**Hand-over after the visit: autonomous water-monitoring catamaran**

The customer is a small marine-instrument workshop. It builds to order for environment agencies and expects to sell two boats a year. The agencies want harbour and coastal water sampled and analysed without a crew. This is a middle-priced product: a dependable day's work matters more than the last saving, but two boats a year cannot carry heavy tooling.

**The work**
- Follows waypoints sent by radio: 20 km in six hours on one charge, and 3 knots when needed.
- Takes five separate 200 ml samples at one stop, at chosen depths down to 50 m, and analyses them aboard untouched by hand.
- A water-quality sonde, 73 mm in diameter, 343 mm long and 1.5 kg, must measure at the same depths.
- Carries four analysers. Each needs 195 x 180 x 215 mm, weighs 4 kg and draws 10 W at 24 V. They must lift out for service.
- Keeps 3 litres of waste aboard.
- Detects obstacles above and below water, at least 50 degrees to each side of dead ahead.

**Limits**
- Travels in a van space 2.2 m long, 1.3 m wide and 0.85 m high. Tall parts may come off with hand tools.
- At most 115 kg ready to sail, and 250 mm draught.
- Aerial tip at least 1.1 m above the water. Crews will grab whatever carries the aerials, so it must take 150 N sideways at its top.
- Lifted from a quay by a four-leg sling, and set down on a flat slipway without a cradle.

**Surroundings and safety**
- Salt water, spray and sun, with floating rope and weed.
- A person alongside can stop all drives by hand. They also stop if the boat's computer fails.

Repairs are done in the customer's own workshop, with ordinary tools.

**Design reasoning**

## What the day's work demands

I take hull drag as 40 N at 1.2 m/s, an estimate still to be tested. At that speed 20 km takes 4.6 hours, which leaves 1.4 hours for sampling. At 3 knots drag grows to 40 x (1.54/1.2)² = 66 N.

I budget 230 W on average, or 1,380 Wh in six hours. Two batteries of 25.9 V and 35 Ah hold 1,813 Wh. Electronics and analysers take about 75 W. The other 155 W must make 40 x 1.2 = 48 W of towing power, so 31 % overall efficiency is enough.

## Main choices

| Question | Chosen | Weighed | Why it loses |
|---|---|---|---|
| Water from 50 m | five syringes on a lowered probe | pump and hose | a 4 mm bore holds 630 ml, to be flushed before every sample |
| Probe's power | its own battery, plain 1.5 mm line | 5 mm electric cable | 50 m fills 1.25 l on the drum; the line fills 0.11 l |
| Turning the probe to its valves | fixed helical tracks | motor and angle sensor | another wet drive |
| Hull shell | two formed halves | one formed shell | the sides draw in above and below the widest line, so it cannot leave its tool |
| Steering | two rudders, one motor | a motor for each | a second drive to seal and keep in step |

## Two hulls and what ties them

The boat is 1,910 mm long and 1,164 mm wide. Hull centrelines are 764 mm apart. The hulls displace 92 kg at the design waterline.

Three 40 x 40 x 2 aluminium tubes cross between them. If 115 kg hangs from one hull, the moment is 115 x 9.81 x 0.382 = 431 N m. One tube alone, at its weakest holes (section modulus about 3,250 mm³), would see 133 MPa; 6061-T6 yields at about 240 MPa. M6 bolts clamp the tubes to bulkheads; sleeves stop the tubes from crushing.

A 35 x 2.2 mm mast stands over a 30 x 3 mm spigot. With 150 N at its top, the spigot carries 150 x 0.637 = 96 N m where it leaves its step: 61 MPa. Deck and pan hold the step about 54 mm apart, with some 2.2 kN at the deck. One bolt and two aerial plugs free the mast.

## Getting the probe home

Five 40 mm bores with 160 mm stroke hold 201 ml each. They stand round the sonde between two 194 mm discs. The water behind each piston is open to the sea; otherwise 5 bar at depth would load it with 630 N.

A funnel catches the probe up to 45 mm off centre. A roller on its head then climbs one of two 34-degree tracks and turns the nozzles to their valves. The head pivots on a 16 mm guide. If the well's wall took the side force, at a radius of 97 mm against the roller's 23 mm, friction above 23/97 = 0.24 would lock the probe. A spring bolt latches it.

## Drives

| Axis | Needs | Has |
|---|---|---|
| Each propeller | 33 N at 3 knots | 44 N at 3.5 knots, from 1.1 N m at 1,400 rpm |
| Both rudders | 45 N x 20 mm x 2 = 1.8 N m, stalled in the propellers' race | 3 N m |
| Winch | 9.1 kg x 9.81 x 0.056 m = 5.0 N m | 9 N m, and a brake |
| Each syringe | 126 N for 1 bar, about 45 N for its rings | 200 N |

The probe's 8.1 kg, before samples, is an estimate. At 0.25 m/s, 50 m takes 200 seconds.

Each 200 W motor drives through a 12:1 gearhead and an 8 mm shaft. At the 3 mm pin hole, the 2.5 N m peak gives about 37 MPa. Two 608 bearings take the thrust behind two lip seals. About 60 W of loss per motor goes through an aluminium block to a plate in the sea.

The steering screw locks itself. Its nut slides a 12 mm rod, whose pins work in slotted tillers. The winch drives its drum through a 3:1 gear pair with 0.35 mm of backlash, so that the acetal wheel can swell.

## Making two a year

| Pieces | Material and process | What this asks |
|---|---|---|
| Hull halves, pan, deckhouse, hatch covers | ABS, vacuum-formed | draft and round corners; both hulls share tools |
| Deck, bulkheads, floors | ABS, laser-cut | flat outlines, bonded |
| Skegs, rudder blades, entry column, funnel, mounts | ASA, printed | a flat face to print on |
| Cross members, mast | 6061-T6 tube, sawn | holes only |
| Winch stands, fork, tillers, motor coolers | 6061-T6, milled | open cuts |
| Bearing housings, rudder tubes | 6061-T6, turned | steps round one axis |
| Winch frame, dock plate, brackets | 5052-H32, laser-cut, some bent | inside bends of one thickness |
| Shafts, seal carriers, nozzles | 316 stainless, turned | bar sizes |
| Lower probe disc | 316 stainless, laser-cut | 12 mm thick, so that it is the sinker |
| Drum, sheave, head, rod guides | acetal, turned or milled | runs wet without grease |
| Sampler barrels, caps, pistons | PVC, sawn or turned | bores finished for O-rings |

Motors, propellers, batteries, computers, sensors, valves, pumps and the line are bought.

## Wires and hoses between the hulls

Four sealed ducts, two for each hull, carry cables and 3.2 mm sample hoses into the pan under the deck. Split seals close round cables with their plugs already on. The stop button and the computer's watchdog each open both drive contactors, which also drops the winch brake.

## Building and reaching it

Each hull bottom gets its skeg, stern tube, bulkheads and floor, then drive, rudder, battery and analysers. The top is bonded on last. Steering, winch frame, pan and well go on the cross members. Both hulls slide on and are bolted, the deck is bonded, and the dock goes in. The probe enters from below.

Analysers and waste tanks lift out through the hatches. A battery is 260 mm long and its hatch opening 252 mm, so it must be tipped. Removing the mast and four screws frees the deckhouse, whose aerial lead unplugs under the roof, and opens the winch.

## Check against the brief

| Target | Verdict |
|---|---|
| Van space | met: 1,910 x 1,164 mm, about 720 mm high without the mast, in 2,200 x 1,300 x 850 mm |
| 115 kg | budget 90 kg; the ABS shells may bring about 102 kg; to be weighed |
| 250 mm draught | about 210 mm at the propeller guards at 102 kg and 1.8 degrees by the stern; to be tested |
| 20 km, six hours, 3 knots | met on paper; drag to be tested, and so is steering by the waypoints that the modem receives |
| Five 200 ml samples from 50 m | volume and 55 m of line met; docking to be tested. Valves, pump and hoses then feed the analysers untouched; carry-over between samples is to be measured |
| Sonde, four analysers | met: the probe holds the sonde, and an analyser's 195 x 180 mm passes the smaller of the two hatch openings over them, 252 mm long and 186 mm wide at its narrow end |
| 3 l of waste | met: a tank of nominally 2 l in each hull |
| 50 degrees each side | above water met in calm only: about 64 degrees, where the bows block the scanner; met under water on paper: the sonar hangs 302 mm ahead of its strut, with the bows 368 mm to the side and 286 mm ahead, and sees 52 degrees; 200 mm further aft they would block it beyond 37. The speed log hangs ahead of it, out of its wake. The nose of their shoe lies only some 7 mm under calm water, so both are to be tested |
| Aerial 1.1 m up | met: about 1.29 m |
| 150 N on the mast | tube and spigot met, with at most 61 MPa against 240; bonded step to be tested |
| Sling lift | missed: each eye is laid out for 250 N straight up, an even quarter of 102 kg, with nothing over for slanting legs or an uneven share. Eyes, pads and shell must carry 115 x 9.81 / (2 x cos 45°) = 798 N at each eye, as if two legs took all, plus the usual margin for lifting gear, proved by an overload test |
| Flat slipway | clearance not shown: as drawn, only some 3 mm stay under the sonar, once its shoe has sagged by 1.5 mm and tipped by 5 mm in its 0.25 mm of play on the strut, and 4 mm under the propeller guards. Formed and bonded hulls can vary by more, so keels and skegs need runners; side loads on the printed skegs to be tested |
| Salt, rope and weed | to be tested: a ring guards each propeller from the side, but weed can still enter it. The leads of sonar and speed log are drawn free for some 280 and 380 mm, close above the water, where both can catch them; they must be tied down along the shoe. Zinc anodes guard keel plates and strut from salt, and paint guards the ABS from sun; how long both last is to be tested |
| Own repairs | to be tested: the propeller drives are reached through the hatches, since the hull tops are bonded |
| Stops | met for propellers, rudders and winch once the button is pressed. It lies 480 mm in from the starboard side but 680 mm from the port, where reach must be tried and a second button may be needed; missed for the syringes under water. They run on the probe's own battery, and its board lets them empty only while it senses the dock charger, which both stops cut; but under water no signal reaches them, so the buyer must say whether a stroke may finish there |
| Cost | not costed; the eight forming tools must be priced against two boats a year |

These weak spots stay open:
- The scanner looks out only about 0.2 m above the water, so chop will blind it. It must move above the deck and bows, to a height found by trial in chop and against low floats, since its flat beam could pass over a buoy or a swimmer.
- The hull top is some 350 mm deep where it is 240 mm wide, so its wall may form thin. A trial forming must settle the sheet's thickness.
- Bulkheads let bilge water through. One hole floods a whole hull, and only its pump answers. Whether the boat then stays upright must be worked out; if not, the hulls need foam.
- A roller that lands exactly on the tracks' tip stalls the winch, which must lower and try again.
- The nozzles stay open on the way up. Mixing through their 2.5 mm bores is to be tested. Their stainless steel holds chromium, which an analyser measures, so the nozzles must change to PEEK.

The model that follows does not yet have the new lifting points, the scanner's new place, the runners or the PEEK nozzles. To do next:
1. Rework the lifting points; release waits for this.
2. Resite the scanner; release waits for this too.
3. Settle the syringes' stop under water with the buyer; release waits for this as well, since a no would change the probe and its line.
4. Add the runners and PEEK nozzles, tie down the leads of sonar and speed log, and settle the other weak spots before release.

design.py (build123d, millimetres) builds the pieces and their assembly, and ends with product, the parts list, where each made piece names the folder of its shop programs. Its other words: bodies: what moves as one, the first standing still; joins: how the copies of a body hold; joints: a tree, each at 0 in the pose drawn; loops: pins that close a linkage; couples: gears, screws, belts and cables; cables: drawn only; order: each copy with the way it comes from, and how far; show: about six seconds of the product at work; along: threaded on before the wire is fixed; digs: goes into the ground; yearly: how many are made in a year; spec: the ratings, loads, sizes and flows of such a product; drives: what moves each axis; tools: tool points with their payload; balances: it walks, flies, swims or balances. Part 1 of 5:

FILE: design.py
"""An autonomous catamaran that samples and analyses coastal water. x forward, y to port, z up."""
import functools
import math
from bisect import bisect

from build123d import *


def tan(angle):
    return math.tan(math.radians(angle))


def cos(angle):
    return math.cos(math.radians(angle))


def sin(angle):
    return math.sin(math.radians(angle))


def facing(at, out, x_dir=None):
    """A place whose z axis points out of the work."""
    return Plane(at, x_dir=x_dir, z_dir=out).location


def behind(at, grip):
    """The place of a nut on the far side of what a screw passes."""
    return at * Pos(0, 0, -grip) * FLIP


def circle_of(count, radius, z, first=0, out=(0, 0, 1)):
    return [Rot(0, 0, first + 360 * k / count) * facing((radius, 0, z), out) for k in range(count)]


def grid_of(x, y, z):
    return [Pos(a * x, b * y, z) for a in (-1, 1) for b in (-1, 1)]


FORE, AFT, PORT, STARBOARD, UP, DOWN = (1, 0, 0), (-1, 0, 0), (0, 1, 0), (0, -1, 0), (0, 0, 1), (0, 0, -1)
ON, UNDER = (Align.CENTER, Align.CENTER, Align.MIN), (Align.CENTER, Align.CENTER, Align.MAX)
SIDES = (-1, 1)  # starboard, port
CLEAR = {2: 2.4, 3: 3.4, 4: 4.5, 5: 5.5, 6: 6.6, 8: 9}  # clearance holes
BOND, SLIP = 0.15, 0.03  # glue line; play of a hub on its shaft
DRUM_SEAT_D, STEERING_SEAT_D, TIGHT = 27.98, 14.96, 0.01  # press fits for bearings 6001 in aluminium and 696 in acetal, and on their journals
IN_TUBE = 0.25  # play of a spigot in a tube's bore

LENGTH, BEAM, HULL_WIDTH = 1910, 1164, 400
HULL_Y = (BEAM - HULL_WIDTH) / 2
HULLS = [Pos(0, side * HULL_Y, 0) for side in SIDES]
SKIN, END_RADIUS, END_RAKE, TOP_DRAFT, STATIONS = 3.2, 7.5, 4, 1.5, 34
SEAM_Z, SEAM_FALL = 325, 2.3  # a whole hull is too deep to draw: it is parted along its widest line
SEAM = Plane((0, 0, SEAM_Z), x_dir=(1, 0, -tan(SEAM_FALL)), z_dir=(tan(SEAM_FALL), 0, 1))
ON_SEAM = SEAM.location.inverse()
# x, half width at the seam, keel z, half width at the keel, bilge radius, sheer z, camber, sheer radius.
# The hulls displace 92 kg of sea water at z = 179, and the boat floats nearly two degrees by the stern
LINES = [
    (0, 140, 166, 98, 45, 400, 6, 10),
    (175, 172, 138, 124, 56, 417, 9, 12),
    (350, 192, 110, 146, 68, 440, 14, 14),
    (525, HULL_WIDTH / 2, 82, 154, 82, 461, 20, 15),
    (700, HULL_WIDTH / 2, 54, 150, 94, 478, 30, 15),
    (900, 196, 40, 130, 96, 492, 46, 15),
    (1100, 186, 38, 102, 86, 508, 56, 15),
    (1270, 172, 40, 74, 68, 521, 63, 15),
    (1480, 146, 44, 44, 42, 534, 70, 15),
    (1680, 100, 50, 24, 23, 548, 59, 14),
    (1810, 58, 56, 17, 15, 548, 33, 13),
    (LENGTH, 27, 64, 14, 11, 537, 10, 13),
]
RUN_FALL = (LINES[0][2] - LINES[1][2]) / LINES[1][0]
RUN = Plane((0, 0, LINES[0][2]), x_dir=(1, 0, -RUN_FALL), z_dir=(RUN_FALL, 0, 1))  # the flat of the bottom aft
HATCHES = [(175, 510, 130, 140), (555, 905, 140, 140), (940, 1262, 140, 128), (1272, 1468, 128, 114)]  # x and half width, aft and fore
LID_PROUD, LID_WALL, LID_GAP, LID_CORNER, LID_EDGE, LID_DRAFT = 12, 2.5, 2, 24, 6, 3
SEAL_INSET, SEAL_WIDTH, SEAL_CORNER, SEAL_SQUEEZE, OPENING_INSET = 24, 10, 30, 2.2, 35
LID_SCREW_INSET, LID_SCREWS = (18, 22), 8  # in the middle of each side and at each corner, outside the seal
STERN_EYE, BOW_EYE = (32, 0), (1690, 66)  # x, and y inboard of the hull's centreline
EYE_PADS, EYE_PAD_THICK, EYE_NUT_POCKET, EYE_SHANK = [(36, 70), (80, 36)], 8, 7, 25
STRAP_THICK, STRAP_LAPS, STRAP_ENDS = 2, (11, 9), (20, LENGTH - 30)  # the butt strap laps so far below and above the seam
DRAIN_X, LIMBER_R, LIMBER_Y = 1100, 12, [(-32, 32), (0,), (0,)]  # the plug lies at the keel's lowest point, and each bulkhead lets the bilge run to it

# ---- Joining deck, pan and cross members
DECK_Z, DECK_RISE, DECK_THICK, DECK_ENDS = 364, 5.5, 6, (32, 1876)
DECK = Plane((0, 0, DECK_Z), x_dir=(1, 0, tan(DECK_RISE)), z_dir=(-tan(DECK_RISE), 0, 1))
DECK_OPENING, MAST_TONGUE, CABLE_SLOT = (314, 838, 148), (748, 48), (858, 24, 44)  # under the deckhouse
ACCESS, ACCESS_CORNER, ACCESS_RIM, ACCESS_SCREW_RIM = (200, 220), 24, 18, 13  # openings over the steering gear and the fore bay
ACCESSES = [Pos(157, 0), Pos(1282, 0) * Rot(0, 0, 90)]
ACCESS_GROOVE, ACCESS_GROOVE_DEPTH, ACCESS_GASKET, INSERT_HOLE = (1, 8), 2, 3, (4, 4.4)
PAN = DECK.offset(-DECK_THICK - 0.1)
PAN_DEPTH, PAN_WALL, PAN_DRAFT, PAN_RADIUS, PAN_INSET, PAN_NOTCH = 52, 3, 8, 12, 2, 46
BEAM_SIZE, BEAM_WALL, BEAM_CORNER, BEAM_HALF = 40, 2, 3, 468
PAN_DRAINS = [Pos(60, side * 150, PAN_WALL - PAN_DEPTH) for side in SIDES]  # at its lowest end
BEAMS = [(130, 349), (545, 389), (1252, 457)]  # x of the aft face, z of the middle
BEAM_BOLT_Y, BACKING = 60, (150, 24, 10)
WEDGE, WEDGE_THICK, WEDGE_Y = (BEAM_SIZE - 2 * BEAM_CORNER, 24), 3.25, 166  # seat the rising deck on the level cross members
SLEEVES = {4: (7, 4.3), 5: (8, 5.3), 6: (10, 6.4)}  # outside and bore of the sleeves that keep bolts from crushing the cross members
BEAM_CABLE_Y, LINER_D, LINER_WALL, LINER_LENGTH = (162, None, 70), 24, 1.5, 44
DUCTS, DUCT_D, DUCT_WALL, DUCT_LENGTH, LANE = [(740, 404), (1360, 464)], 36, 2, 34, 8.5  # x and z of the cable ducts
DUCT_SQUEEZE = 1
DUCT_LANES = {  # the diameter of what runs in each lane, by its place across and up
    "Duct seal": {(-1, 1): 6, (0, 0): 6, (1, -1): 3.2, (1, 0): 3.2},
    "Starboard duct seal": {(-1, -1): 6, (-1, 0): 6, (-1, 1): 4, (0, -1): 6, (0, 1): 3.5, (1, -1): 4, (1, 0): 4, (1, 1): 6},
    "Port duct seal": {(-1, -1): 6, (-1, 0): 6, (-1, 1): 4, (0, -1): 4, (0, 0): 4, (0, 1): 4, (1, -1): 4, (1, 0): 4, (1, 1): 6},
}
CHARGING_SOCKET, GNSS = Pos(62, 168), Pos(1215, 150)  # on the deck
STOP_BUTTON, MAIN_SWITCH = Pos(1435, -100), Pos(1470, -40)  # on the deck
PANEL_THREAD = 16

# ---- Inside each hull
BULKHEAD, FLOOR_Z, FLOOR_THICK = 6, 100, 8
FLOOR_TOP = FLOOR_Z + FLOOR_THICK
CABLE_HOLES, CABLE_HOLE_D = [(118, 310), (140, 335), (122, 380)], 36  # y and z in each bulkhead
MOTOR_HOLE_D = 62
BATTERY_X, BATTERY, PAD, CHOCK_THICK = 1100, (260, 150, 95), 4, 12
PILLARS = [Pos(BATTERY_X, 0, 0) * at for at in grid_of(85, 82, FLOOR_TOP)]
PILLAR_HEIGHT = BATTERY[2] + 2 * PAD
TRAY, TRAY_Z = (250, 182, 4), FLOOR_TOP + PILLAR_HEIGHT
ANALYSER, ANALYSER_FOOT = (190, 140, 200), 4
ANALYSERS = [Pos(706, 0, FLOOR_TOP), Pos(BATTERY_X, 0, TRAY_Z + TRAY[2])]
ANALYSER_SCREWS, ANALYSER_PLUGS, ANALYSER_PORTS = grid_of(50, 80, ANALYSER_FOOT), [(-58, 0), (-34, 0), (-10, 0)], [(20, 0), (60, 0)]
TANK, TANK_AT, TANK_SCREWS = (60, 170, 200), Pos(837, 0, FLOOR_TOP), [Pos(0, side * 93, ANALYSER_FOOT) for side in SIDES]  # lifts out through the second hatch
TANK_PORT_Y, TANK_SWITCH_Y = 50, 30
BILGE_PUMP, BILGE_PUMP_X, BILGE_OUTLET = (60, 100), 915, (930, 340)  # diameter and height; x and z of its outlet into the tunnel
CONTROLLER, CONTROLLER_SCREWS, PLUG_PITCH = (105, 83, 25), grid_of(48, 34, 2), 12
CONTROLLER_AT = facing((BEAMS[1][0] - BULKHEAD, 0, 265), AFT, UP)
CONTACTOR_AT, CONTACTOR_SCREWS = facing((BEAMS[1][0], 0, 332), FORE, PORT), [Pos(side * 27, 0, 2) for side in SIDES]
FUSE_HOLDER, FUSE_HOLDER_Y, FUSE_HOLDER_Z, FUSE_SCREWS = (44, 18, 24), 72, 346, [Pos(0, side * 14, 2) for side in SIDES]  # inboard of the drive controller
FUSE_HOLDERS = [facing((BEAMS[1][0] - BULKHEAD, -side * FUSE_HOLDER_Y, FUSE_HOLDER_Z), AFT, PORT) for side in SIDES]
BOX, BOX_WALL, BOX_LID, BOX_BOSS = (160, 120, 70), 3, 14, 9
BOX_SCREWS, BOX_LID_SCREWS = [Pos(0, side * 66, 4) for side in SIDES], grid_of(72, 52, BOX[2] - 4)
BOX_GLANDS = [(y, z) for z in (20, 42) for y in (-33, -11, 11, 33)]
BOARD, PLUG_SPREAD, UPRIGHT_PLUG_X, PEG_X = (96, 90, 1.6), 0.75, 16, 43.5
BOARD_HOLES = [Pos(-42.86, -40), Pos(-42.86, 40), Pos(42.86, -36.2), Pos(42.86, 37.47)]  # PC/104
BOARD_AT = Pos(-14, 0, BOX_BOSS)
BOX_Z = [(365, 222), (222, 365)]
# power, close under the bow hatch, and radio to starboard, obstacle computer and positioning to port, supervisor under the deckhouse
BOXES = [hull * facing((BEAMS[2][0], 0, z), FORE, (0, -side, 0)) for hull, side, zs in zip(HULLS, SIDES, BOX_Z) for z in zs] + [DECK.location * Pos(975, 0) * Rot(0, 0, 180)]
DECK_CONTROLLERS = [Pos(925, side * 118) * Rot(0, 0, 180) for side in SIDES]  # steering, winch

# ---- Shaft line, along z of SHAFT from the propeller
SHAFT_RAKE, SHAFT_D, SHAFT_ENDS, SHAFT_THREAD = 12, 8, (-24.5, 325), 14
SHAFT = Plane((128, 0, 69.5), x_dir=(-tan(SHAFT_RAKE), 0, 1), z_dir=(1, 0, tan(SHAFT_RAKE)))
PROP_D, PROP_PITCH, HUB_D, HUB_HALF, DRIVE_PIN_Z = 120, 170, 24, 14, 11  # 44 N for 1.1 N m at 1,400 rpm and 3.5 knots
GUARD_BORE, GUARD_D, GUARD_HALF, SKEG_THICK, SKEG_BOSS, SKEG_PLATE = 125, 133, 20, 10, 26, (50, 4)
HEEL = [(-99, 140), (-88, 80)]  # the ends of the skeg's sole, which lies in line with the forefoot and 4 under the guard ring
STERN_TUBE_D, STERN_TUBE_BORE, STERN_TUBE_ENDS, STERN_BUSH = 16, 12, (17, 270), 20
STERN_SLOT, SKEG_NOTCH_Z = (20, 66), 181
HOUSING_D, HOUSING_BORE, HOUSING_ENDS, HOUSING_NECK, HOUSING_NECK_D = 48, 36, (275, 348), 287, 28
CARRIER_D, CARRIER_ENDS, BED_ENDS = 22, (256, 289), (299, 333)
SEAL_D, SEAL_Z, BEARING_Z, RETAINER = 16, (273, 281), (292, 299), 3
BEARING_END = BEARING_Z[1] + 7
RETAINER_SCREWS = circle_of(3, 14.5, BEARING_END + RETAINER, 60)
COUPLING_Z, COUPLING_D, COUPLING_SCREW_Z = (312, 340), 19, (319, 334)
MOTOR_Z = HOUSING_ENDS[1] + 5
GEARHEAD_D, GEARHEAD_LENGTH, JACKET_D, PASTE = 32, 48, 55, 0.1  # heat-conducting paste fills the gaps on both sides of the motor flange's jacket
COOLER, COOLER_SIZE, COOLER_CORNER, KEEL_PLATE = RUN.location * Pos(500, 0, -BOND), 44, 4, (76, 76, 4)
ANODE_D, ANODE_THICK, ANODE_GRIP = 30, 10, 5
FLANGE_SCREWS, GEARHEAD_SCREWS = circle_of(4, 21, MOTOR_Z, 45), circle_of(4, 13, HOUSING_ENDS[1] - 2, 0, DOWN)
FLAT = 0.5  # depth of the flats under set screws

# ---- Rudders and steering gear
STOCK_X, STOCK_D, STOCK_ENDS, HELM = 58, 10, (50, 347), 35
BLADE_Z, BLADE_CHORDS, BLADE_THICK, BLADE_NOSE, BLADE_PIN_Z = (25, 149), (60, 72), 0.25, 0.2, 110  # the short nose lets the propeller come off its shaft
RUDDER_TUBE_D, RUDDER_TUBE_BORE, RUDDER_TUBE_ENDS, RUDDER_BUSH_D, RUDDER_BUSH, RUDDER_SEAL = 22, 12, (150, 322.4), 14, 12, 5
KNEE_TOP, KNEE_WIDTH = 250, 32
TILLER_Z, TILLER_THICK, TILLER_ARM, TILLER_SLOT, TILLER_PILOT = 324, 12, 40, 6.1, 13
ROD_X, ROD_Z, ROD_D, ROD_ENDS, ROD_SCREW_Y = STOCK_X + TILLER_ARM, 345, 12, (0.5, HULL_Y + 10), 7
ROD = facing((0, 0, ROD_Z), STARBOARD, FORE)
STEERING_COUPLING_Z, STEERING_SET_Z = (68, 86), (71.5, 82.5)
SCREW_X, LEAD, SCREW_SHOULDER = 72, 1.25, 43
STEERING_BLOCK, NUT_WIDTH, GUIDE_Y, STEERING_MOTOR_Y, STEERING_BOLT_Z = (28, 16), 26, 182, -92, 8
STEERING_PLATE, STEERING_PLATE_WEB = 10, 3
STEERING_MOTOR_SCREWS = circle_of(2, 6, 0, 90, DOWN)
SENSOR_Z, SENSOR_SCREW_Y, BRACKET_SCREW_Z = 364, 12, 386

# ---- Deckhouse, in the deck's frame: x, half width, draft, eave height, camber, eave radius
HOUSE_LINES = [(280, 178, 3, 264, 12, 20), (400, 178, 3, 256, 14, 26), (480, 178, 4, 222, 20, 42), (570, 178, 5, 186, 27, 58),
               (700, 178, 7, 155, 38, 76), (850, 178, 11, 114, 46, 88), (940, 178, 12.5, 96, 48, 90), (965, 178, 12.5, 96, 48, 90)]
HOUSE_WALL, HOUSE_AFT, HOUSE_RAKE, HOUSE_EDGE = 3, 284, 12.5, 12
GASKET_THICK, GASKET_SEAT = 5, 3.6  # foam, as cut and as squeezed
HOUSE = DECK.offset(GASKET_SEAT)
CLEAT_THICK, CLEAT_WIDTH, CLEAT_LEGS, CLEAT_FOOT_X, CLEAT_SCREW_Z = 2, 20, (24, 34), 17, 24
CLEAT_INSET = HOUSE_WALL / cos(HOUSE_RAKE) - GASKET_SEAT * tan(HOUSE_RAKE)
CLEATS = [Pos(HOUSE_AFT + CLEAT_INSET, side * 100) for side in SIDES] + [Pos(HOUSE_LINES[-1][0], 0) * Rot(0, 0, 180 + side * 28) * Pos(CLEAT_INSET + 0.35 - HOUSE_LINES[-1][1], 0) for side in SIDES]
CLEAT_SCREW = Rot(0, HOUSE_RAKE, 0) * facing((0, 0, CLEAT_SCREW_Z), AFT)
HOUSE_EYES = [Pos(HOUSE_AFT, 0) * Rot(0, HOUSE_RAKE, 0) * facing((0, side * 138, 246), AFT, UP) for side in SIDES]

MAST_X, MAST_D, MAST_WALL, MAST_TOP, MAST_BANDS = 792, 35, 2.2, 1187, (734, 966, 1122)
CAP_THICK, ARM_THICK, WHIP_TOP, WHIP_SLEEVE, WHIP_STUD, STUB_X = 8, 4, 1483, 1364, 24, 36
MAST_HOLE_D, MAST_LEAD_X = 41, 842
MAST_LEAD_BIGHT = [(70, 1160), (100, 1120), (70, 1075), (36, 1020), (55, 870), (70, 740)]  # the stub's lead hangs slack: ahead of the mast's axis, and z
STEP_D, STEP_FOOT_D, STEP_TOP, STEP_LEAD_Z = 50, 70, 550, 397
SPIGOT_D, SPIGOT_WALL, SPIGOT_ENDS, MAST_BOLT_Z = 30, 3, (408, 720), 650  # one bolt over the roof frees the mast, and with it the deckhouse

# ---- Winch frame and dock
PROBE_X, DOCK_Z, DOCK_THICK, DOCK_ENDS, DOCK_HALF = 425, 504, 4, (316, 830), 145
DOCK_UNDER = DOCK_Z - DOCK_THICK
PROBE = Pos(PROBE_X, 0, 0)
FRAME_Y, FRAME_THICK, FRAME_FLANGE, FRAME_BOLT_Y, FRAME_BOLT_Z, FRAME_ENDS = 112, 3, 32, 133, 8, (322, 826)
DOCK_SCREWS = [Pos(x, side * FRAME_BOLT_Y, DOCK_Z) for side in SIDES for x in (345, 545, 805)]
WELL_D, WELL_WALL, WELL_FOOT = 206, 4, 316
FUNNEL_DEPTH, FUNNEL_ANGLE, FUNNEL_COLLAR, THROAT_D, THROAT_Z = 80, 35, 16, 195, (302, 310)
COLUMN_D, COLUMN_SPIGOT, COLUMN_ENDS, COLUMN_ROOF, TRACK_D, TRACK_ENDS = 96, 74, (488, 592), 586, 62, (507, 556)
COLUMN_SCREWS = circle_of(5, 43.5, DOCK_UNDER, 36, DOWN)
GUIDE_D, GUIDE_BORE, GUIDE_MOUTH, GUIDE_STUD, EYELET = 16, 5, 515, 14, (12, 5)
CHARGER_D, CHARGER_THICK, CHARGER_EARS, CHARGER_LEAD, RECEIVER_HEIGHT = 30, 8, 18, Pos(3, -34), 14
ROLLER_Z, LATCH_Z, LATCH_STROKE, LATCH_BITE, LATCH_X = 568, 519, 8, 6, 50
SWITCH_AT, SWITCH_GRIP, SWITCH_LENGTH = facing((1 - TRACK_D / 2, 0, ROLLER_Z), AFT, UP), (4, 10), 38  # the nuts stand at both ends of the grip
LATCH_SCREWS = [Pos(LATCH_X + 22, side * 20, DOCK_Z + 3) for side in SIDES]
SHEAVE_R, SHEAVE_Z, SHEAVE_WIDTH, FORK_BASE, FORK_WIDTH = 20, 623, 12, 5, 25
SHEAVE = facing((PROBE_X + SHEAVE_R, 0, SHEAVE_Z), STARBOARD, FORE)
FORK_SCREWS = [Pos(SHEAVE_R, side * 21, COLUMN_ENDS[1] + FORK_BASE) for side in SIDES]
KEEPER, KEEPER_THICK, KEEPER_WIDTH, KEEPER_LEGS, KEEPER_LEAN = Pos(-16, 0, COLUMN_ENDS[1]) * Rot(0, 0, 180), 2, 14, (20, 35), -20
KEEPER_SCREW = Pos(13, 0, KEEPER_THICK)
FLUID_UNITS = {"Valve driver": (440, (80, 36, 24)), "Inlet selector": (572, (70, 40, 34)), "Sample pump": (682, (56, 44, 50)), "Outlet selector": (778, (60, 40, 34))}  # x, size
FLUID_Y, DOCK_WAYS = -100, [(782, 88, 64, 44), (782, -56, 64, 28)]  # x, y, length and width of the ways for cables and tubes

DRUM_X, DRUM_Z, DRUM_CORE, DRUM_D, DRUM_HALF, DRUM_FLANGE, DRUM_PIN_Z = 625, 546, 80, 132, 16, 5, -26.5
AXLE = facing((DRUM_X, 0, DRUM_Z), STARBOARD, FORE)
LINE_D, WOUND_D, DEPTH = 1.5, 112, 50000  # 55 m, wound as it comes, fill four fifths of this ring
STAND_Z, STAND_THICK = 33, 12
MODULE, WHEEL_TEETH, PINION_TEETH, BACKLASH, GEAR_Z, WHEEL_PIN_Z, PINION_SCREW_Z = 1.5, 90, 30, 0.35, (48, 60), 66, 65
GEAR_CENTRES = MODULE * (WHEEL_TEETH + PINION_TEETH) / 2
PINION = AXLE * Pos(GEAR_CENTRES, 0) * Rot(0, 0, 180 / PINION_TEETH)
WINCH_MOTOR_SCREWS = circle_of(4, 17.5, STAND_Z + STAND_THICK, 45)
STAND_FEET, CHEEK_FEET = (-18, 18), (-18, 45, 106)

SAMPLER_R, RING_D, RING_THICK, RING_Z = 72, 194, 12, (212, 462)  # only the sonde's guard stays under water
SAMPLER_FIRST = 36
SAMPLERS = [Rot(0, 0, SAMPLER_FIRST + 72 * k) * Pos(SAMPLER_R, 0) for k in range(5)]
TIE_RODS, CASE, SONDE_LEAD = [Rot(0, 0, 72 * k) * Pos(84, 0) for k in range(1, 5)], Pos(77, 0), Rot(0, 0, 72) * Pos(62, 0)
RING_INSIDE = (RING_Z[0] + RING_THICK, RING_Z[1])
RING_TOP = RING_Z[1] + RING_THICK
BARREL_D, BORE, STROKE, COLLAR, NECK_D, MOUNT_NECK_D, BARREL_FOOT = 50, 40, 160, 4, 24, 36, 254  # 200 ml
PISTON_Z, PISTON_RING_Z, PISTON_ROOT, PISTON_THREAD = (426, 447.5), (431, 441), 35.6, 12  # the rings are squeezed 12 %
SYRINGE_SCREW_Z, KEY_Z, KEYWAY = (232, PISTON_Z[0] + PISTON_THREAD), 258, (3.2, 1.5)
NOZZLE_Z, NOZZLE_TIP, NOZZLE_HEX, NOZZLE_THREAD, NOZZLE_RING_SEAT = 486, 513, (11, 8), 14, 1.15
SYRINGE_MOTOR, SYRINGE_NUT, SYRINGE_MOTOR_Z, SYRINGE_LEAD_R = (30, 42), (14, 14), 247, 10.5  # diameters and lengths
MOUNT_FLOOR, MOUNT_TOP, VENT_Z, LEAD_IN = 262, PISTON_Z[0] - STROKE - 0.2, 250.5, (2, 3)
SYRINGE_MOTOR_SCREWS = circle_of(2, 11, MOUNT_FLOOR, 90)
SONDE_D, SONDE_GUARD_D, SONDE_NECK_D, SONDE_LENGTH = 73, 66, 30, 343
HEAD_D, HEAD_FLANGE, HEAD_MOUTH, SWIVEL_STUD, SWIVEL_Z = 40, (76, 8), (25, 6), 16, 489
HEAD_SCREWS = circle_of(5, 29, RING_TOP + HEAD_FLANGE[1])
CASE_D, CASE_BORE, CASE_SEAT, CASE_COLLAR, CASE_SPIGOT, CASE_RING_Z = 40, 34, 35, 6, 12, 12
SLED_Z, SLED_HEIGHT, SLED_WEB, SLED_SCREWS = RING_INSIDE[0] + CASE_COLLAR + CASE_SPIGOT, 190, 6.5, [Pos(4, side * 11, 4) for side in SIDES]
PROBE_BOARD, PROBE_BOARD_HOLES = (172, 26, 1.6), (-72, 49.5)
PROBE_BOARD_AT, PROBE_BATTERY, PROBE_BATTERY_AT = facing((-7, 0, SLED_HEIGHT - PROBE_BOARD[0] / 2), AFT, UP), (17, 17, 162), Pos(8, 0, 22)
CHARGER = PROBE * CASE * Pos(0, 0, DOCK_UNDER)
CHARGER_SCREWS = [facing((way * CHARGER_EARS, 0, -3), DOWN) for way in SIDES]

# ---- Sensors under the deck
STRUT_D, STRUT_ENDS, STRUT_BOLT_Z, SHOE, SHOE_X, SHOE_Z = 25, (115, 476), 10, (450, 60, 15), 200, 137
STRUT = Pos(BEAMS[2][0] + BEAM_SIZE + STRUT_D / 2, 0, 0)
SOUNDERS = {"Altimeter": (44, 46, 62), "Sonar": (302, 56, 79), "Speed log": (400, 40, 42)}  # x from the strut, diameter, height; the log meets the water first, and the sonar sees 52 degrees past the bows
SOUNDER_SCREWS = [Pos(0, side * 15) for side in SIDES]
OIL_SENSOR, SOUNDER_GLAND = Pos(1200, 0, -PAN_DEPTH), Pos(1400, 0, -PAN_DEPTH)  # in the pan's frame
SCANNER, SCANNER_GUARD, SCANNER_SPIGOT, SCANNER_PLATE, GUARD_RING_Z = Pos(1740, 0, 458), (100, 3, 125), 26, 3, -19
SCANNER_SCREWS = [Pos(0, side * 20) for side in SIDES]
SCANNER_PLATE_SCREWS, GUARD_SCREWS = circle_of(2, 37, -SCANNER_SPIGOT - SCANNER_PLATE, 0, DOWN), circle_of(2, SCANNER_GUARD[0] / 2, -8, 90, FORE)


# ================================================================ sketches and features that many pieces share

def half(*corners):
    """Half the section of a round piece, from corners (diameter, z) or (diameter, z, chamfer)."""
    with BuildSketch(Plane.XZ) as sketch:
        Polygon(*[(corner[0] / 2, corner[1]) for corner in corners], align=None)
        for d, z, size in (corner for corner in corners if len(corner) == 3):
            chamfer(sketch.vertices().sort_by_distance((d / 2, z, 0))[0], size)
    return sketch.sketch


def steps(*corners):
    """The same for a piece without a bore."""
    return half((0, corners[0][1]), *corners, (0, corners[-1][1]))


def holes(d, depth, *places):
    with Locations(*places):
        Cylinder(d / 2, depth, align=UNDER, mode=Mode.SUBTRACT)


def pierce(d, reach, *places):
    """Holes that go as far to both sides of their places."""
    with Locations(*places):
        Cylinder(d / 2, 2 * reach, mode=Mode.SUBTRACT)


def posts(d, height, *places):
    with Locations(*places):
        Cylinder(d / 2, height, align=ON)


def block(size, place=Pos(), radius=0):
    """A block that stands on its place, with rounded upright corners."""
    with BuildSketch(Plane(place)) as sketch:
        RectangleRounded(*size[:2], radius) if radius else Rectangle(*size[:2])
    extrude(sketch.sketch, size[2])


def flat_on(d, z0, z1):
    """The flat for a set screw, on the +x side of a shaft."""
    with Locations((d - FLAT, 0, z0)):
        Box(d, d, z1 - z0, align=ON, mode=Mode.SUBTRACT)


def tube(d, wall, z0, z1):
    with BuildPart() as part:
        with BuildSketch(Plane.XY.offset(z0)):
            Circle(d / 2)
            Circle(d / 2 - wall, mode=Mode.SUBTRACT)
        extrude(amount=z1 - z0)
    return part.part


def angle_section(plane, thick, leg_x, leg_y, lean=0):
    """A bent angle with its outer corner at the plane's origin and an inside radius of one thickness; the second leg leans in by lean."""
    along, across = Vector(sin(lean), cos(lean)), Vector(cos(lean), -sin(lean)) * thick
    inner = Vector(thick / cos(lean) + thick * tan(lean), thick)
    with BuildSketch(plane) as sketch:
        Polygon((0, 0), (leg_x, 0), (leg_x, thick), inner, along * leg_y + across, along * leg_y, align=None)
        fillet(sketch.vertices().sort_by_distance(inner)[0], thick)
        fillet(sketch.vertices().sort_by_distance((0, 0, 0))[0], 2 * thick)
    return sketch.sketch


def mirrored(piece):
    with BuildPart() as part:
        mirror(piece, Plane.XZ)
    return part.part


# ================================================================ hull lines

def spaced(first, last, count):
    return [first + (last - first) * k / count for k in range(count + 1)]


def faired(rows, x):
    """The row at x, on fair curves through the given rows."""
    rates = [[(v - u) / (b[0] - a[0]) for u, v in zip(a, b)] for a, b in zip(rows, rows[1:])]
    slopes = [rates[0], *([2 * p * q / (p + q) if p * q > 0 else 0 for p, q in zip(a, b)] for a, b in zip(rates, rates[1:])), rates[-1]]
    k = min(max(bisect([row[0] for row in rows], x) - 1, 0), len(rows) - 2)
    h = rows[k + 1][0] - rows[k][0]
    t = (x - rows[k][0]) / h
    return [(1 + 2 * t) * (1 - t) ** 2 * a + t * (1 - t) ** 2 * h * p + t * t * (3 - 2 * t) * b + t * t * (t - 1) * h * q
            for a, b, p, q in zip(rows[k], rows[k + 1], slopes[k], slopes[k + 1])]


def lean(rows, x, *columns):
    """How much thicker a wall looks in a cross section where these sizes change along x."""
    return math.hypot(1, sum(faired(rows, x + 0.5)[k] - faired(rows, x - 0.5)[k] for k in columns))


def seam_z(x):
    return SEAM_Z - x * tan(SEAM_FALL)


def side_y(x, z):
    """Half the width of a hull above the seam."""
    return faired(LINES, x)[1] - (z - seam_z(x)) * tan(TOP_DRAFT)


def crown_z(x, y, proud=0):
    """The height of a hull's top, or of a surface that stands proud of it."""
    sheer, camber = faired(LINES, x)[5:7]
    radius = side_y(x, sheer) ** 2 / (2 * camber) + camber / 2 + proud
    return sheer + camber + proud * lean(LINES, x, 5, 6) - radius + math.sqrt(radius ** 2 - y ** 2)


def on_crown(x, y):
    along, across = crown_z(x + 0.5, y) - crown_z(x - 0.5, y), crown_z(x, y + 0.5) - crown_z(x, y - 0.5)
    return facing((x, y, crown_z(x, y)), (-along, -across, 1), (1, 0, along))


def lid_screws(hatch):
    x0, x1, aft, fore = HATCHES[hatch]
    middle, corner = LID_SCREW_INSET
    rim = (x0 + corner, aft - corner), ((x0 + x1) / 2, (aft + fore) / 2 - middle), (x1 - corner, fore - corner)
    return [on_crown(x, side * y) for x, y in rim for side in SIDES] + [on_crown(x, 0) for x in (x0 + middle, x1 - middle)]


def lifting_eyes(side):
    return [on_crown(x, -side * y) for x, y in (STERN_EYE, BOW_EYE)]


def on_keel(x):
    """The outside of a hull's bottom, facing down."""
    rise = faired(LINES, x + 0.5)[2] - faired(LINES, x - 0.5)[2]
    return facing((x, 0, faired(LINES, x)[2]), (rise, 0, -1), (1, 0, rise))


def bilge_outlet(side):
    """On the inboard wall of that side's hull."""
    x, z = BILGE_OUTLET
    return facing((x, -side * side_y(x, z), z), (side_y(x - 0.5, z) - side_y(x + 0.5, z), -side, tan(TOP_DRAFT)))


def tiller_access():
    """The place of the plug through which the tiller pin is driven"""
    return on_crown(ROD_X - 0.6, 0) * Pos(0, 0, 0.03)


def trough(rim_half, rim, keel_half, keel, radius, side, floor, wall, past=10):
    """A flat bottom, round bilges and flared sides, less the wall."""
    flare = (rim_half - keel_half) / (rim - keel)
    y = lambda z: keel_half + (z - keel) * flare - side * math.hypot(1, flare)
    with BuildSketch() as sketch:
        Polygon((-y(rim + past), rim + past), (-y(keel + floor), keel + floor), (y(keel + floor), keel + floor), (y(rim + past), rim + past), align=None)
        fillet(sketch.vertices().group_by(Axis.Y)[0], radius - wall)
    return sketch.sketch.face()


def arch(foot_half, foot, draft, eave, camber, radius, side, roof, wall, past=10):
    """Drafted sides, round eaves and a cambered top, less the wall."""
    y = lambda z: foot_half - (z - foot) * tan(draft) - side
    crown = (y(eave) + side) ** 2 / (2 * camber) + camber / 2 - wall
    z, top = eave, eave + camber - roof
    for _ in range(12):
        z = top - crown + math.sqrt(crown ** 2 - y(z) ** 2)
    with BuildSketch() as sketch:
        with BuildLine():
            Polyline((y(z), z), (y(foot - past), foot - past), (-y(foot - past), foot - past), (-y(z), z))
            ThreePointArc((-y(z), z), (0, top), (y(z), z))
        make_face()
        fillet(sketch.vertices().group_by(Axis.Y)[-1], radius - wall)
    return sketch.sketch.face()


def bottom_section(x, wall, past=10):
    width, keel, keel_width, bilge = faired(LINES, x)[1:5]
    return trough(width, seam_z(x), keel_width, keel, bilge, wall * lean(LINES, x, 1), wall * lean(LINES, x, 2), wall, past)


def top_section(x, wall, past=10):
    row = faired(LINES, x)
    return arch(row[1], seam_z(x), TOP_DRAFT, *row[5:], wall * lean(LINES, x, 1), wall * lean(LINES, x, 5, 6), wall, past)


@functools.cache
def hull_body(top, wall):
    """The solid of a hull's top or bottom; with a wall, the room inside it."""
    with BuildPart() as part:
        loft([Plane.YZ.offset(x) * (top_section if top else bottom_section)(x, wall) for x in spaced(wall, LENGTH - wall, STATIONS)])
        if top:
            split(bisect_by=Plane((wall + 1, 0, SEAM_Z), z_dir=(1, 0, -tan(END_RAKE))), keep=Keep.TOP)
        else:
            split(bisect_by=Plane((LENGTH - wall - 1, 0, seam_z(LENGTH)), z_dir=(1, 0, -tan(END_RAKE))), keep=Keep.BOTTOM)
        split(bisect_by=SEAM.offset((-8 if top else 8) * bool(wall)), keep=Keep.TOP if top else Keep.BOTTOM)
        ends = part.faces().filter_by(GeomType.PLANE).filter_by(lambda face: abs(face.normal_at().X) > 0.9)
        fillet([edge for face in ends for edge in face.edges() if abs(edge.center().Z - seam_z(edge.center().X)) > 9], END_RADIUS - wall)
    return part.part


def shaft_crossing(plane):
    """Where the shaft line meets a plane."""
    return SHAFT.origin + SHAFT.z_dir * ((plane.origin - SHAFT.origin).dot(plane.z_dir) / SHAFT.z_dir.dot(plane.z_dir))


def stern_slot():
    with BuildSketch(Plane(shaft_crossing(RUN.offset(SKIN / 2)), x_dir=SEAM.x_dir, z_dir=SEAM.z_dir)) as sketch:
        RectangleRounded(STERN_SLOT[1], STERN_SLOT[0], 8)
    return sketch.sketch


def cooler_window():
    with BuildSketch(Plane((COOLER * Pos(0, 0, SKIN / 2)).position, x_dir=SEAM.x_dir, z_dir=SEAM.z_dir)) as sketch:
        RectangleRounded(COOLER_SIZE + 2, COOLER_SIZE + 2, COOLER_CORNER + 1)
    return sketch.sketch


def strap_face(x):
    """The corners, as y and z, of the face by which the butt strap lies on both shells."""
    width, keel, keel_width = faired(LINES, x)[1:4]
    (below, above), z, wall = STRAP_LAPS, seam_z(x), (SKIN + BOND) * lean(LINES, x, 1)
    flare = (width - keel_width) / (z - keel)
    y = width - wall * math.hypot(1, flare)
    return [(y - below * flare, z - below), (y, z), (width - wall - above * tan(TOP_DRAFT), z + above)]


def hatch_plan(hatch, inset, corner, plane):
    """A hatch's outline about its middle."""
    x0, x1, aft, fore = HATCHES[hatch]
    x = (x1 - x0) / 2 - inset
    with BuildSketch(plane) as sketch:
        Polygon((-x, inset - aft), (x, inset - fore), (x, fore - inset), (-x, aft - inset), align=None)
        fillet(sketch.vertices(), corner)
    return sketch.sketch


def hatch_base(hatch):
    """A level plane under the lowest corner of a hatch."""
    x0, x1, aft, _ = HATCHES[hatch]
    return Plane.XY.shift_origin(((x0 + x1) / 2, 0, 0)).offset(crown_z(x0, aft) - 10)


def hatch_opening(hatch):
    x = sum(HATCHES[hatch][:2]) / 2
    return hatch_plan(hatch, OPENING_INSET, SEAL_CORNER + SEAL_INSET - OPENING_INSET, Plane((x, 0, crown_z(x, 60)), x_dir=SEAM.x_dir, z_dir=SEAM.z_dir))


def beam_holes():
    with BuildSketch(Plane.XZ) as sketch:
        with Locations(*[(x + BEAM_SIZE / 2, z) for x, z in BEAMS]):
            RectangleRounded(BEAM_SIZE + 2 * BOND, BEAM_SIZE + 2 * BOND, BEAM_CORNER + BOND)
    return sketch.sketch


@functools.cache
def crown_body(hatch, proud):
    """All that lies under a surface which stands proud of the hull's top, round a hatch."""
    x0, x1, aft, fore = HATCHES[hatch]
    with BuildPart() as part:
        for x in spaced(x0 - 4, x1 + 4, 6):
            y = aft + (fore - aft) * (x - x0) / (x1 - x0) + 4
            z = crown_z(x, y, proud)
            with BuildSketch(Plane.YZ.offset(x)):
                with BuildLine():
                    Polyline((y, z), (y, SEAM_Z), (-y, SEAM_Z), (-y, z))
                    ThreePointArc((-y, z), (0, crown_z(x, 0, proud)), (y, z))
                make_face()
        loft()
    return part.part


def lid_body(hatch, wall):
    with BuildPart() as part:
        extrude(hatch_plan(hatch, wall, LID_CORNER - wall, hatch_base(hatch)), 130, taper=LID_DRAFT)
        add(crown_body(hatch, LID_PROUD - wall), mode=Mode.INTERSECT)
        fillet(part.faces().filter_by(GeomType.BSPLINE).sort_by(SortBy.AREA)[-1].edges(), LID_EDGE - wall)
    return part.part


# ================================================================ hulls

def make_hull_bottom():
    """Built in the seam's frame."""
    with BuildPart() as part:
        add(ON_SEAM * hull_body(False, 0))
        add(ON_SEAM * hull_body(False, SKIN), mode=Mode.SUBTRACT)
        for opening in (stern_slot(), cooler_window()):
            extrude(ON_SEAM * opening, 20, both=True, mode=Mode.SUBTRACT)
        pierce(RUDDER_TUBE_D + 0.25, 12, ON_SEAM * Pos(STOCK_X, 0, faired(LINES, STOCK_X)[2]))
        pierce(12.2, 8, ON_SEAM * on_keel(DRAIN_X))
    return part.part


@functools.cache
def make_starboard_hull_top():
    """Built in the seam's frame."""
    with BuildPart() as part:
        add(ON_SEAM * hull_body(True, 0))
        add(ON_SEAM * hull_body(True, SKIN), mode=Mode.SUBTRACT)
        split(bisect_by=Plane.XY.offset(BOND), keep=Keep.TOP)
        for hatch in range(len(HATCHES)):
            extrude(ON_SEAM * hatch_opening(hatch), 80, both=True, mode=Mode.SUBTRACT)
        extrude(ON_SEAM * beam_holes(), -HULL_WIDTH, mode=Mode.SUBTRACT)
        with Locations(ON_SEAM):
            pierce(DUCT_D + 0.25, 25, *[facing((x, side_y(x, z), z), PORT) for x, z in DUCTS])
            pierce(18, 15, facing((ROD_X, side_y(ROD_X, ROD_Z), ROD_Z), PORT))
            pierce(6, 8, *[at for hatch in range(len(HATCHES)) for at in lid_screws(hatch)])
            pierce(CLEAR[8], 8, *lifting_eyes(-1))
            pierce(PANEL_THREAD + 0.5, 8, tiller_access(), bilge_outlet(-1))
    return part.part


def make_port_hull_top():
    return mirrored(make_starboard_hull_top())


@functools.cache
def make_port_seam_strap():
    """Bonded into a hull's bottom, it stands proud of the rim, locates the top and laps the joint."""
    with BuildPart() as part:
        for x in spaced(SKIN, LENGTH - SKIN, STATIONS):
            face, thick = strap_face(x), STRAP_THICK * lean(LINES, x, 1)
            with BuildSketch(Plane.YZ.offset(x)):
                Polygon(*face, *[(y - thick, z) for y, z in face[::-1]], align=None)
        loft()
        for x, keep in zip(STRAP_ENDS, (Keep.TOP, Keep.BOTTOM)):
            split(bisect_by=Plane.YZ.offset(x), keep=keep)
    return part.part


def make_starboard_seam_strap():
    return mirrored(make_port_seam_strap())


def make_hatch_cover(hatch):
    with BuildPart() as part:
        add(lid_body(hatch, 0))
        add(crown_body(hatch, LID_GAP), mode=Mode.SUBTRACT)
        add(lid_body(hatch, LID_WALL), mode=Mode.SUBTRACT)
        pierce(CLEAR[4], 4, *[at * Pos(0, 0, LID_PROUD) for at in lid_screws(hatch)])
    return part.part


def make_hatch_seal(hatch):
    """A hollow D-profile that closes under 0.05 N/mm. It is drawn solid"""
    with BuildPart() as part:
        extrude(hatch_plan(hatch, SEAL_INSET, SEAL_CORNER, hatch_base(hatch)), 130)
        extrude(hatch_plan(hatch, SEAL_INSET + SEAL_WIDTH, SEAL_CORNER - SEAL_WIDTH, hatch_base(hatch)), 130, mode=Mode.SUBTRACT)
        add(crown_body(hatch, LID_PROUD - LID_WALL + SEAL_SQUEEZE), mode=Mode.INTERSECT)
        add(crown_body(hatch, 0.05), mode=Mode.SUBTRACT)
    return part.part


def make_eye_pad(number):
    """Spreads a lifting eye's load over the shell, whose inside it follows, and keeps the eye's nut, so that the eye is screwed in from outside."""
    seat = -SKIN - BOND - EYE_PAD_THICK
    with BuildPart() as part:
        block((*EYE_PADS[number], 30), Pos(0, 0, seat - EYE_NUT_POCKET), 10)
        add(Pos(0, 0, -BOND) * lifting_eyes(-1)[number].inverse() * hull_body(True, SKIN), mode=Mode.INTERSECT)
        pierce(CLEAR[8], 20, Pos())
        extrude(key_socket(13 + 2 * BOND, seat), -EYE_NUT_POCKET, mode=Mode.SUBTRACT)
    return part.part


def make_port_bow_pad():
    return mirrored(make_eye_pad(1))


def bulkhead_place(number):
    """A bulkhead's x is the boat's y, its y points up, and it stands against the aft face of its cross member."""
    return Plane.YZ.offset(BEAMS[number][0] - BULKHEAD).location


def make_bulkhead(number):
    x, beam_z = BEAMS[number]
    faces = [section(at, SKIN + BOND, 300) for at in (x - BULKHEAD, x) for section in (top_section, bottom_section)]
    fittings = [[facing((x, side * SENSOR_SCREW_Y, BRACKET_SCREW_Z), AFT) for side in SIDES],
                [CONTROLLER_AT * at for at in CONTROLLER_SCREWS] + [CONTACTOR_AT * at for at in CONTACTOR_SCREWS] + [holder * at for holder in FUSE_HOLDERS for at in FUSE_SCREWS],
                [facing((x, 0, z), FORE, PORT) * at for z in BOX_Z[0] for at in BOX_SCREWS]][number]
    relief = min(strap_face(at)[0][0] for at in (x - BULKHEAD, x)) - STRAP_THICK - 0.5
    with BuildPart() as part:
        with BuildSketch():
            add(faces[0])
            for face in faces[1:]:
                add(face, mode=Mode.INTERSECT)
            with Locations(*[(side * CABLE_HOLES[number][0], CABLE_HOLES[number][1]) for side in SIDES]):
                Circle(CABLE_HOLE_D / 2, mode=Mode.SUBTRACT)
            with Locations(*[(y, faired(LINES, x)[2] + SKIN) for y in LIMBER_Y[number]]):
                Circle(LIMBER_R, mode=Mode.SUBTRACT)
            with Locations(*[(side * (relief + 20), seam_z(x) + STRAP_LAPS[1] + 0.7) for side in SIDES]):  # passes the butt straps as it is lowered
                Rectangle(40, 100, align=(Align.CENTER, Align.MAX), mode=Mode.SUBTRACT)
            if number == 0:  # hand holes to the steering gear
                with Locations(*[(side * 58, 240) for side in SIDES]):
                    RectangleRounded(76, 110, 24, mode=Mode.SUBTRACT)
            if number == 1:
                with Locations((0, shaft_crossing(Plane.YZ.offset(x)).Z)):
                    Circle(MOTOR_HOLE_D / 2, mode=Mode.SUBTRACT)
            if number == 2:  # clears a rivet nut of the third hatch
                with Locations((0, crown_z(x, 0))):
                    RectangleRounded(14, 30, 4, mode=Mode.SUBTRACT)
        extrude(amount=BULKHEAD)
        pierce(CLEAR[6], 20, *[Pos(side * BEAM_BOLT_Y, beam_z) for side in SIDES])
        pierce(3, 20, *[bulkhead_place(number).inverse() * at for at in fittings])
    return part.part


def make_backing_bar():
    with BuildPart() as part:
        block(BACKING, radius=6)
        pierce(6, BACKING[2], *[Pos(side * BEAM_BOLT_Y, 0) for side in SIDES])
    return part.part


def make_floor():
    ends = BEAMS[1][0], BEAMS[2][0] - BULKHEAD
    edge = [(x, (bottom_section(x, SKIN + BOND) & Edge.make_line((0, FLOOR_Z), (HULL_WIDTH, FLOOR_Z))).vertices().sort_by(Axis.X)[-1].X) for x in spaced(*ends, 14)]
    with BuildPart() as part:
        with BuildSketch(Plane.XY.offset(FLOOR_Z)):
            with BuildLine():
                for side in SIDES:
                    Spline(*[(x, side * y) for x, y in edge])
                for x, y in (edge[0], edge[-1]):
                    Line((x, -y), (x, y))
            make_face()
            with Locations((ANALYSERS[0].position.X, 0), (BATTERY_X, 0)):  # lightening holes, which drain to the bilge
                RectangleRounded(160, 90, 25, mode=Mode.SUBTRACT)
            with Locations((BILGE_PUMP_X, 0)):
                Circle(BILGE_PUMP[0] / 2 + 8, mode=Mode.SUBTRACT)
        extrude(amount=FLOOR_THICK)
        pierce(4, 20, *PILLARS, *[ANALYSERS[0] * at for at in ANALYSER_SCREWS], *[TANK_AT * at for at in TANK_SCREWS])
    return part.part


def make_battery_pad():
    """Drawn as cut; the tray squeezes it to PAD."""
    with BuildPart() as part:
        block((TRAY[0] - 10, BATTERY[1] - 4, PAD + 2), radius=10)
    return part.part


def make_battery_chock():
    """Takes one end of the battery, which lies at x = 0."""
    with BuildPart() as part:
        block((36, BATTERY[1] + 18, CHOCK_THICK), Pos(-8, 0), 12)
        with BuildSketch():
            with Locations((0.2, 0)):
                RectangleRounded(60, BATTERY[1] + 0.4, 8, align=(Align.MAX, Align.CENTER))
            with Locations((-16, 0)):
                Rectangle(20, BEAM, align=(Align.MAX, Align.CENTER))
        extrude(amount=CHOCK_THICK, mode=Mode.SUBTRACT)
    return part.part


def make_analyser_tray():
    with BuildPart() as part:
        block(TRAY, radius=8)
        pierce(CLEAR[4], 5, *[Pos(at.position.X - BATTERY_X, at.position.Y) for at in PILLARS])
        pierce(4, 5, *ANALYSER_SCREWS)
    return part.part


# ================================================================ joining deck, deckhouse and mast

def deck_half(x):
    """Half the room between the hulls, at x along the deck."""
    faces = [DECK.from_local_coords((x, 0, z)) for z in (0, -DECK_THICK)]
    return HULL_Y - max(side_y(at.X, at.Z) for at in faces) - BOND


def plumb_in(plane, x, z):
    """The place at height z over a plane that rises with the deck, plumb with the boat's x."""
    return Pos((x - plane.origin.X + z * sin(DECK_RISE)) / cos(DECK_RISE), 0, z)


def upright_passage(d, wall):
    """The hole by which an upright round piece passes a wall that rises with the deck."""
    return d / 2 / cos(DECK_RISE) + wall / 2 * tan(DECK_RISE) + BOND, d / 2 + BOND


def access_outline(rim):
    with BuildSketch() as sketch:
        RectangleRounded(ACCESS[0] + 2 * rim, ACCESS[1] + 2 * rim, ACCESS_CORNER + rim)
    return sketch.sketch


def access_screws():
    x, y = (size / 2 + ACCESS_SCREW_RIM for size in ACCESS)
    corner = (ACCESS_CORNER + ACCESS_SCREW_RIM) * (1 - cos(45))
    return [*grid_of(x - corner, y - corner, 0), *(at for side in SIDES for at in (Pos(side * x, 0), Pos(0, side * y)))]


def make_access_cover():
    """Built with its groove upward. It seats hard on the deck."""
    with BuildPart() as part:
        extrude(access_outline(ACCESS_RIM), -DECK_THICK)
        extrude(access_outline(ACCESS_GROOVE[1]) - access_outline(ACCESS_GROOVE[0]), -ACCESS_GROOVE_DEPTH, mode=Mode.SUBTRACT)
        pierce(CLEAR[3], 10, *access_screws())
    return part.part


def make_access_gasket():
    """Drawn as cut, in the cover's frame."""
    with BuildPart() as part:
        extrude(Pos(0, 0, -ACCESS_GROOVE_DEPTH) * (access_outline(ACCESS_GROOVE[1] - 0.5) - access_outline(ACCESS_GROOVE[0] + 0.5)), ACCESS_GASKET)
    return part.part


def make_deck():
    x0, x1, y = DECK_OPENING
    with BuildSketch() as opening:
        with Locations((x0, 0)):
            Rectangle(x1 - x0, 2 * y, align=(Align.MIN, Align.CENTER))
        with Locations((MAST_TONGUE[0], 0)):
            Rectangle(x1, 2 * MAST_TONGUE[1], align=(Align.MIN, Align.CENTER), mode=Mode.SUBTRACT)
        fillet(opening.vertices(), 10)
    edge = [(x, deck_half(x) - 0.04) for x in spaced(*DECK_ENDS, 48)]
    with BuildPart() as part:
        with BuildSketch():
            with BuildLine():
                for side in SIDES:
                    Spline(*[(x, side * y) for x, y in edge])
                for end, width in (edge[0], edge[-1]):
                    Line((end, -width), (end, width))
            make_face()
            add([opening.sketch, *[at * access_outline(0) for at in ACCESSES]], mode=Mode.SUBTRACT)
            with Locations((plumb_in(DECK, MAST_X, -DECK_THICK / 2).position.X, 0)):
                Ellipse(*upright_passage(STEP_D, DECK_THICK), mode=Mode.SUBTRACT)
            with Locations((CABLE_SLOT[0], 0)):
                RectangleRounded(*CABLE_SLOT[1:], 10, mode=Mode.SUBTRACT)
        extrude(amount=-DECK_THICK)
        holes(*INSERT_HOLE, *[access * at for access in ACCESSES for at in access_screws()])
        pierce(PANEL_THREAD + 0.5, 10, STOP_BUTTON, CHARGING_SOCKET, GNSS, MAIN_SWITCH)
        pierce(CLEAR[4], 10, *[cleat * Pos(CLEAT_FOOT_X, 0) for cleat in CLEATS])
        pierce(3, 20, *[unit * at for unit in DECK_CONTROLLERS for at in CONTROLLER_SCREWS], *[DECK.location.inverse() * BOXES[-1] * at for at in BOX_SCREWS])
    return part.part


def pan_body(wall, ease=0):
    """The solid of the pan; with a wall, the room inside it, whose corners the forming tool eases."""
    def section(x):
        rim = deck_half(x) - PAN_INSET
        side = wall * math.hypot(1, deck_half(x + 0.5) - deck_half(x - 0.5))
        return Plane.YZ.offset(x) * trough(rim, 0, rim - PAN_DEPTH * tan(PAN_DRAFT), -PAN_DEPTH, PAN_RADIUS + ease, side, wall, wall)

    with BuildPart() as part:
        loft([section(x) for x in spaced(*DECK_ENDS, 24)])
        for x, way in zip(DECK_ENDS, (1, -1)):
            split(bisect_by=Plane((x + way * PAN_INSET, 0, 0), z_dir=(way, 0, tan(PAN_DRAFT))).offset(wall), keep=Keep.TOP)
        split(bisect_by=Plane.XY.offset(8 * bool(wall)), keep=Keep.BOTTOM)
        ends = part.faces().filter_by(GeomType.PLANE).filter_by(lambda face: abs(face.normal_at().X) > 0.9)
        fillet([edge for face in ends for edge in face.edges() if edge.center().Z < -1], END_RADIUS + ease - wall)
    return part.part

def in_pan(x):
    """The middle of the pan's floor, plumb under the boat's x."""
    return plumb_in(PAN, x, PAN_WALL / 2 - PAN_DEPTH)


def pan_notches():
    """x and z of the floor of each notch, which clears a cross member that is lowered plumb."""
    corners = [PAN.to_local_coords(Vector(x + BEAM_SIZE, 0, z - BEAM_SIZE / 2)) for x, z in BEAMS]
    return [(corner.X - BEAM_SIZE / 2 + 2.4, corner.Z - 0.3) for corner in corners]


def pan_openings():
    with BuildSketch(Plane.XY.offset(-PAN_DEPTH)) as sketch:
        for x, d in ((PROBE_X, WELL_D), (STRUT.position.X, STRUT_D)):
            with Locations((in_pan(x).position.X, 0)):
                Ellipse(*upright_passage(d, PAN_WALL))
    return sketch.sketch


def make_pan():
    with BuildPart() as part:
        add(pan_body(0))
        add(pan_body(PAN_WALL), mode=Mode.SUBTRACT)
        with Locations(*[(x, 0, z) for x, z in pan_notches()]):
            Box(PAN_NOTCH, BEAM, PAN_DEPTH, align=ON, mode=Mode.SUBTRACT)
        extrude(pan_openings(), 2 * PAN_WALL, both=True, mode=Mode.SUBTRACT)
        for (x, z), d in [*((duct, DUCT_D + 0.25) for duct in DUCTS), ((ROD_X, ROD_Z), ROD_D + 2)]:
            pierce(d, HULL_Y, facing(PAN.to_local_coords(Vector(x, 0, z)), PORT))
        pierce(14, 8, OIL_SENSOR, in_pan(SCANNER.position.X))
        pierce(PANEL_THREAD + 0.5, 8, SOUNDER_GLAND)
        pierce(10, 8, *PAN_DRAINS)
        pierce(CLEAR[4], 8, *[OIL_SENSOR * at for at in SOUNDER_SCREWS])
    return part.part


def make_drain_valve():
    """A duckbill with a barb under the pan's floor."""
    with BuildPart() as part:
        revolve(half((1, -18), (4, -18), (12, -5), (12, -PAN_WALL - 0.2), (10.3, -PAN_WALL - 0.2), (10.3, 0), (16, 0), (16, 1.5), (7, 1.5), (7, -5)), Axis.Z)
    return part.part


def steering_bolts():
    ys = [side * y for side in SIDES for y in (SCREW_SHOULDER + STEERING_BLOCK[1] / 2, GUIDE_Y + STEERING_BLOCK[1] / 2)] + [STEERING_MOTOR_Y - STEERING_PLATE / 2]
    return [facing((BEAMS[0][0] + BEAM_SIZE, y, ROD_Z + side * STEERING_BOLT_Z), FORE) for y in ys for side in SIDES]


def frame_bolts(number):
    """The heads lie on the winch frame's flanges, between the aft and the middle cross member."""
    x, out = [(BEAMS[0][0] + BEAM_SIZE + FRAME_THICK, FORE), (BEAMS[1][0] - FRAME_THICK, AFT)][number]
    return [facing((x, side * FRAME_BOLT_Y, BEAMS[number][1] + way * FRAME_BOLT_Z), out) for side in SIDES for way in SIDES]


def strut_bolts():
    return [facing((BEAMS[2][0], 0, BEAMS[2][1] + way * STRUT_BOLT_Z), AFT) for way in SIDES]


def beam_bolts(number):
    x, z = BEAMS[number]
    return [facing((x + BEAM_SIZE, side * BEAM_BOLT_Y, z), FORE) for side in SIDES]


def sleeve_places(size):
    """On the face of a cross member from which each sleeve goes in; it seats on the far wall."""
    return {4: steering_bolts(), 5: [*(behind(at, BEAM_SIZE + FRAME_THICK) for at in frame_bolts(0) + frame_bolts(1)), *strut_bolts()],
            6: [hull * at for hull in HULLS for number in range(len(BEAMS)) for at in beam_bolts(number)]}[size]


def make_sleeve(size):
    d, bore = SLEEVES[size]
    return tube(d, (d - bore) / 2, BEAM_WALL - BEAM_SIZE, 0)


def liner_places(number):
    x, z = BEAMS[number]
    return [facing((x + BEAM_SIZE / 2, side * BEAM_CABLE_Y[number], z), FORE) for side in SIDES if BEAM_CABLE_Y[number]]


def make_cable_liner():
    """Keeps cables off a cross member's edges, and water out of its hollow."""
    return tube(LINER_D, LINER_WALL, -LINER_LENGTH / 2, LINER_LENGTH / 2)


def make_cross_member(number):
    x, z = BEAMS[number]
    with BuildPart() as part:
        with BuildSketch(Plane.XZ):
            with Locations((x + BEAM_SIZE / 2, z)):
                RectangleRounded(BEAM_SIZE, BEAM_SIZE, BEAM_CORNER)
                RectangleRounded(BEAM_SIZE - 2 * BEAM_WALL, BEAM_SIZE - 2 * BEAM_WALL, BEAM_CORNER - BEAM_WALL, mode=Mode.SUBTRACT)
        extrude(amount=BEAM_HALF, both=True)
        for size, (d, _) in SLEEVES.items():
            holes(CLEAR[size], BEAM_SIZE, *sleeve_places(size))
            holes(d + 0.1, BEAM_SIZE / 2, *sleeve_places(size))
        if BEAM_CABLE_Y[number]:
            pierce(LINER_D + 0.25, BEAM_SIZE, *liner_places(number))
    return part.part


def make_cable_duct():
    return tube(DUCT_D, DUCT_WALL, -DUCT_LENGTH / 2, DUCT_LENGTH / 2)


def make_duct_seal(name):
    """Split, so that it closes round cables with their plugs on; the duct squeezes it onto them. The splits are left out"""
    with BuildPart() as part:
        Cylinder(DUCT_D / 2 - DUCT_WALL + DUCT_SQUEEZE, 16)
        for (across, up), d in DUCT_LANES[name].items():
            pierce(d, 10, Pos(LANE * across, -LANE * up))
    return part.part


def wedge_places():
    """Each is pushed aft until it bears on the deck."""
    seats = [z + BEAM_SIZE / 2 + BOND for _, z in BEAMS]
    return [Pos((z + WEDGE_THICK + DECK_THICK / cos(DECK_RISE) - DECK_Z) / tan(DECK_RISE), side * WEDGE_Y, z) for z in seats for side in SIDES]


def make_deck_wedge():
    with BuildPart() as part:
        block((*WEDGE, 10))
        split(bisect_by=Plane(wedge_places()[0].inverse() * DECK.offset(-DECK_THICK - 0.02).location), keep=Keep.BOTTOM)
    return part.part


def house_body(wall):
    def section(x):
        width, draft, *top = faired(HOUSE_LINES, x)[1:]
        return Plane.YZ.offset(x) * arch(width, 0, draft, *top, wall / cos(draft), wall * lean(HOUSE_LINES, x, 3, 4), wall)

    x0, x1 = HOUSE_LINES[0][0], HOUSE_LINES[-1][0]
    with BuildPart() as part:
        loft([section(x) for x in spaced(x0, x1, 18)])
        revolve(split(section(x1), Plane.XZ, mode=Mode.PRIVATE), Axis((x1, 0, 0), UP), 180)
        split(bisect_by=Plane((HOUSE_AFT, 0, 0), z_dir=(1, 0, -tan(HOUSE_RAKE))).offset(wall), keep=Keep.TOP)
        split(bisect_by=Plane.XY.offset(-8 * bool(wall)), keep=Keep.TOP)
        aft = part.faces().filter_by(GeomType.PLANE).sort_by(Axis.X)[0]
        fillet([edge for edge in aft.edges() if edge.center().Z > 1], HOUSE_EDGE - wall)
    return part.part


def on_roof(x):
    """The ridge of the deckhouse at the boat's x."""
    along = x
    for _ in range(6):
        at = HOUSE.from_local_coords((along, 0, sum(faired(HOUSE_LINES, along)[3:5])))
        along += x - at.X
    return Pos(x, 0, at.Z)
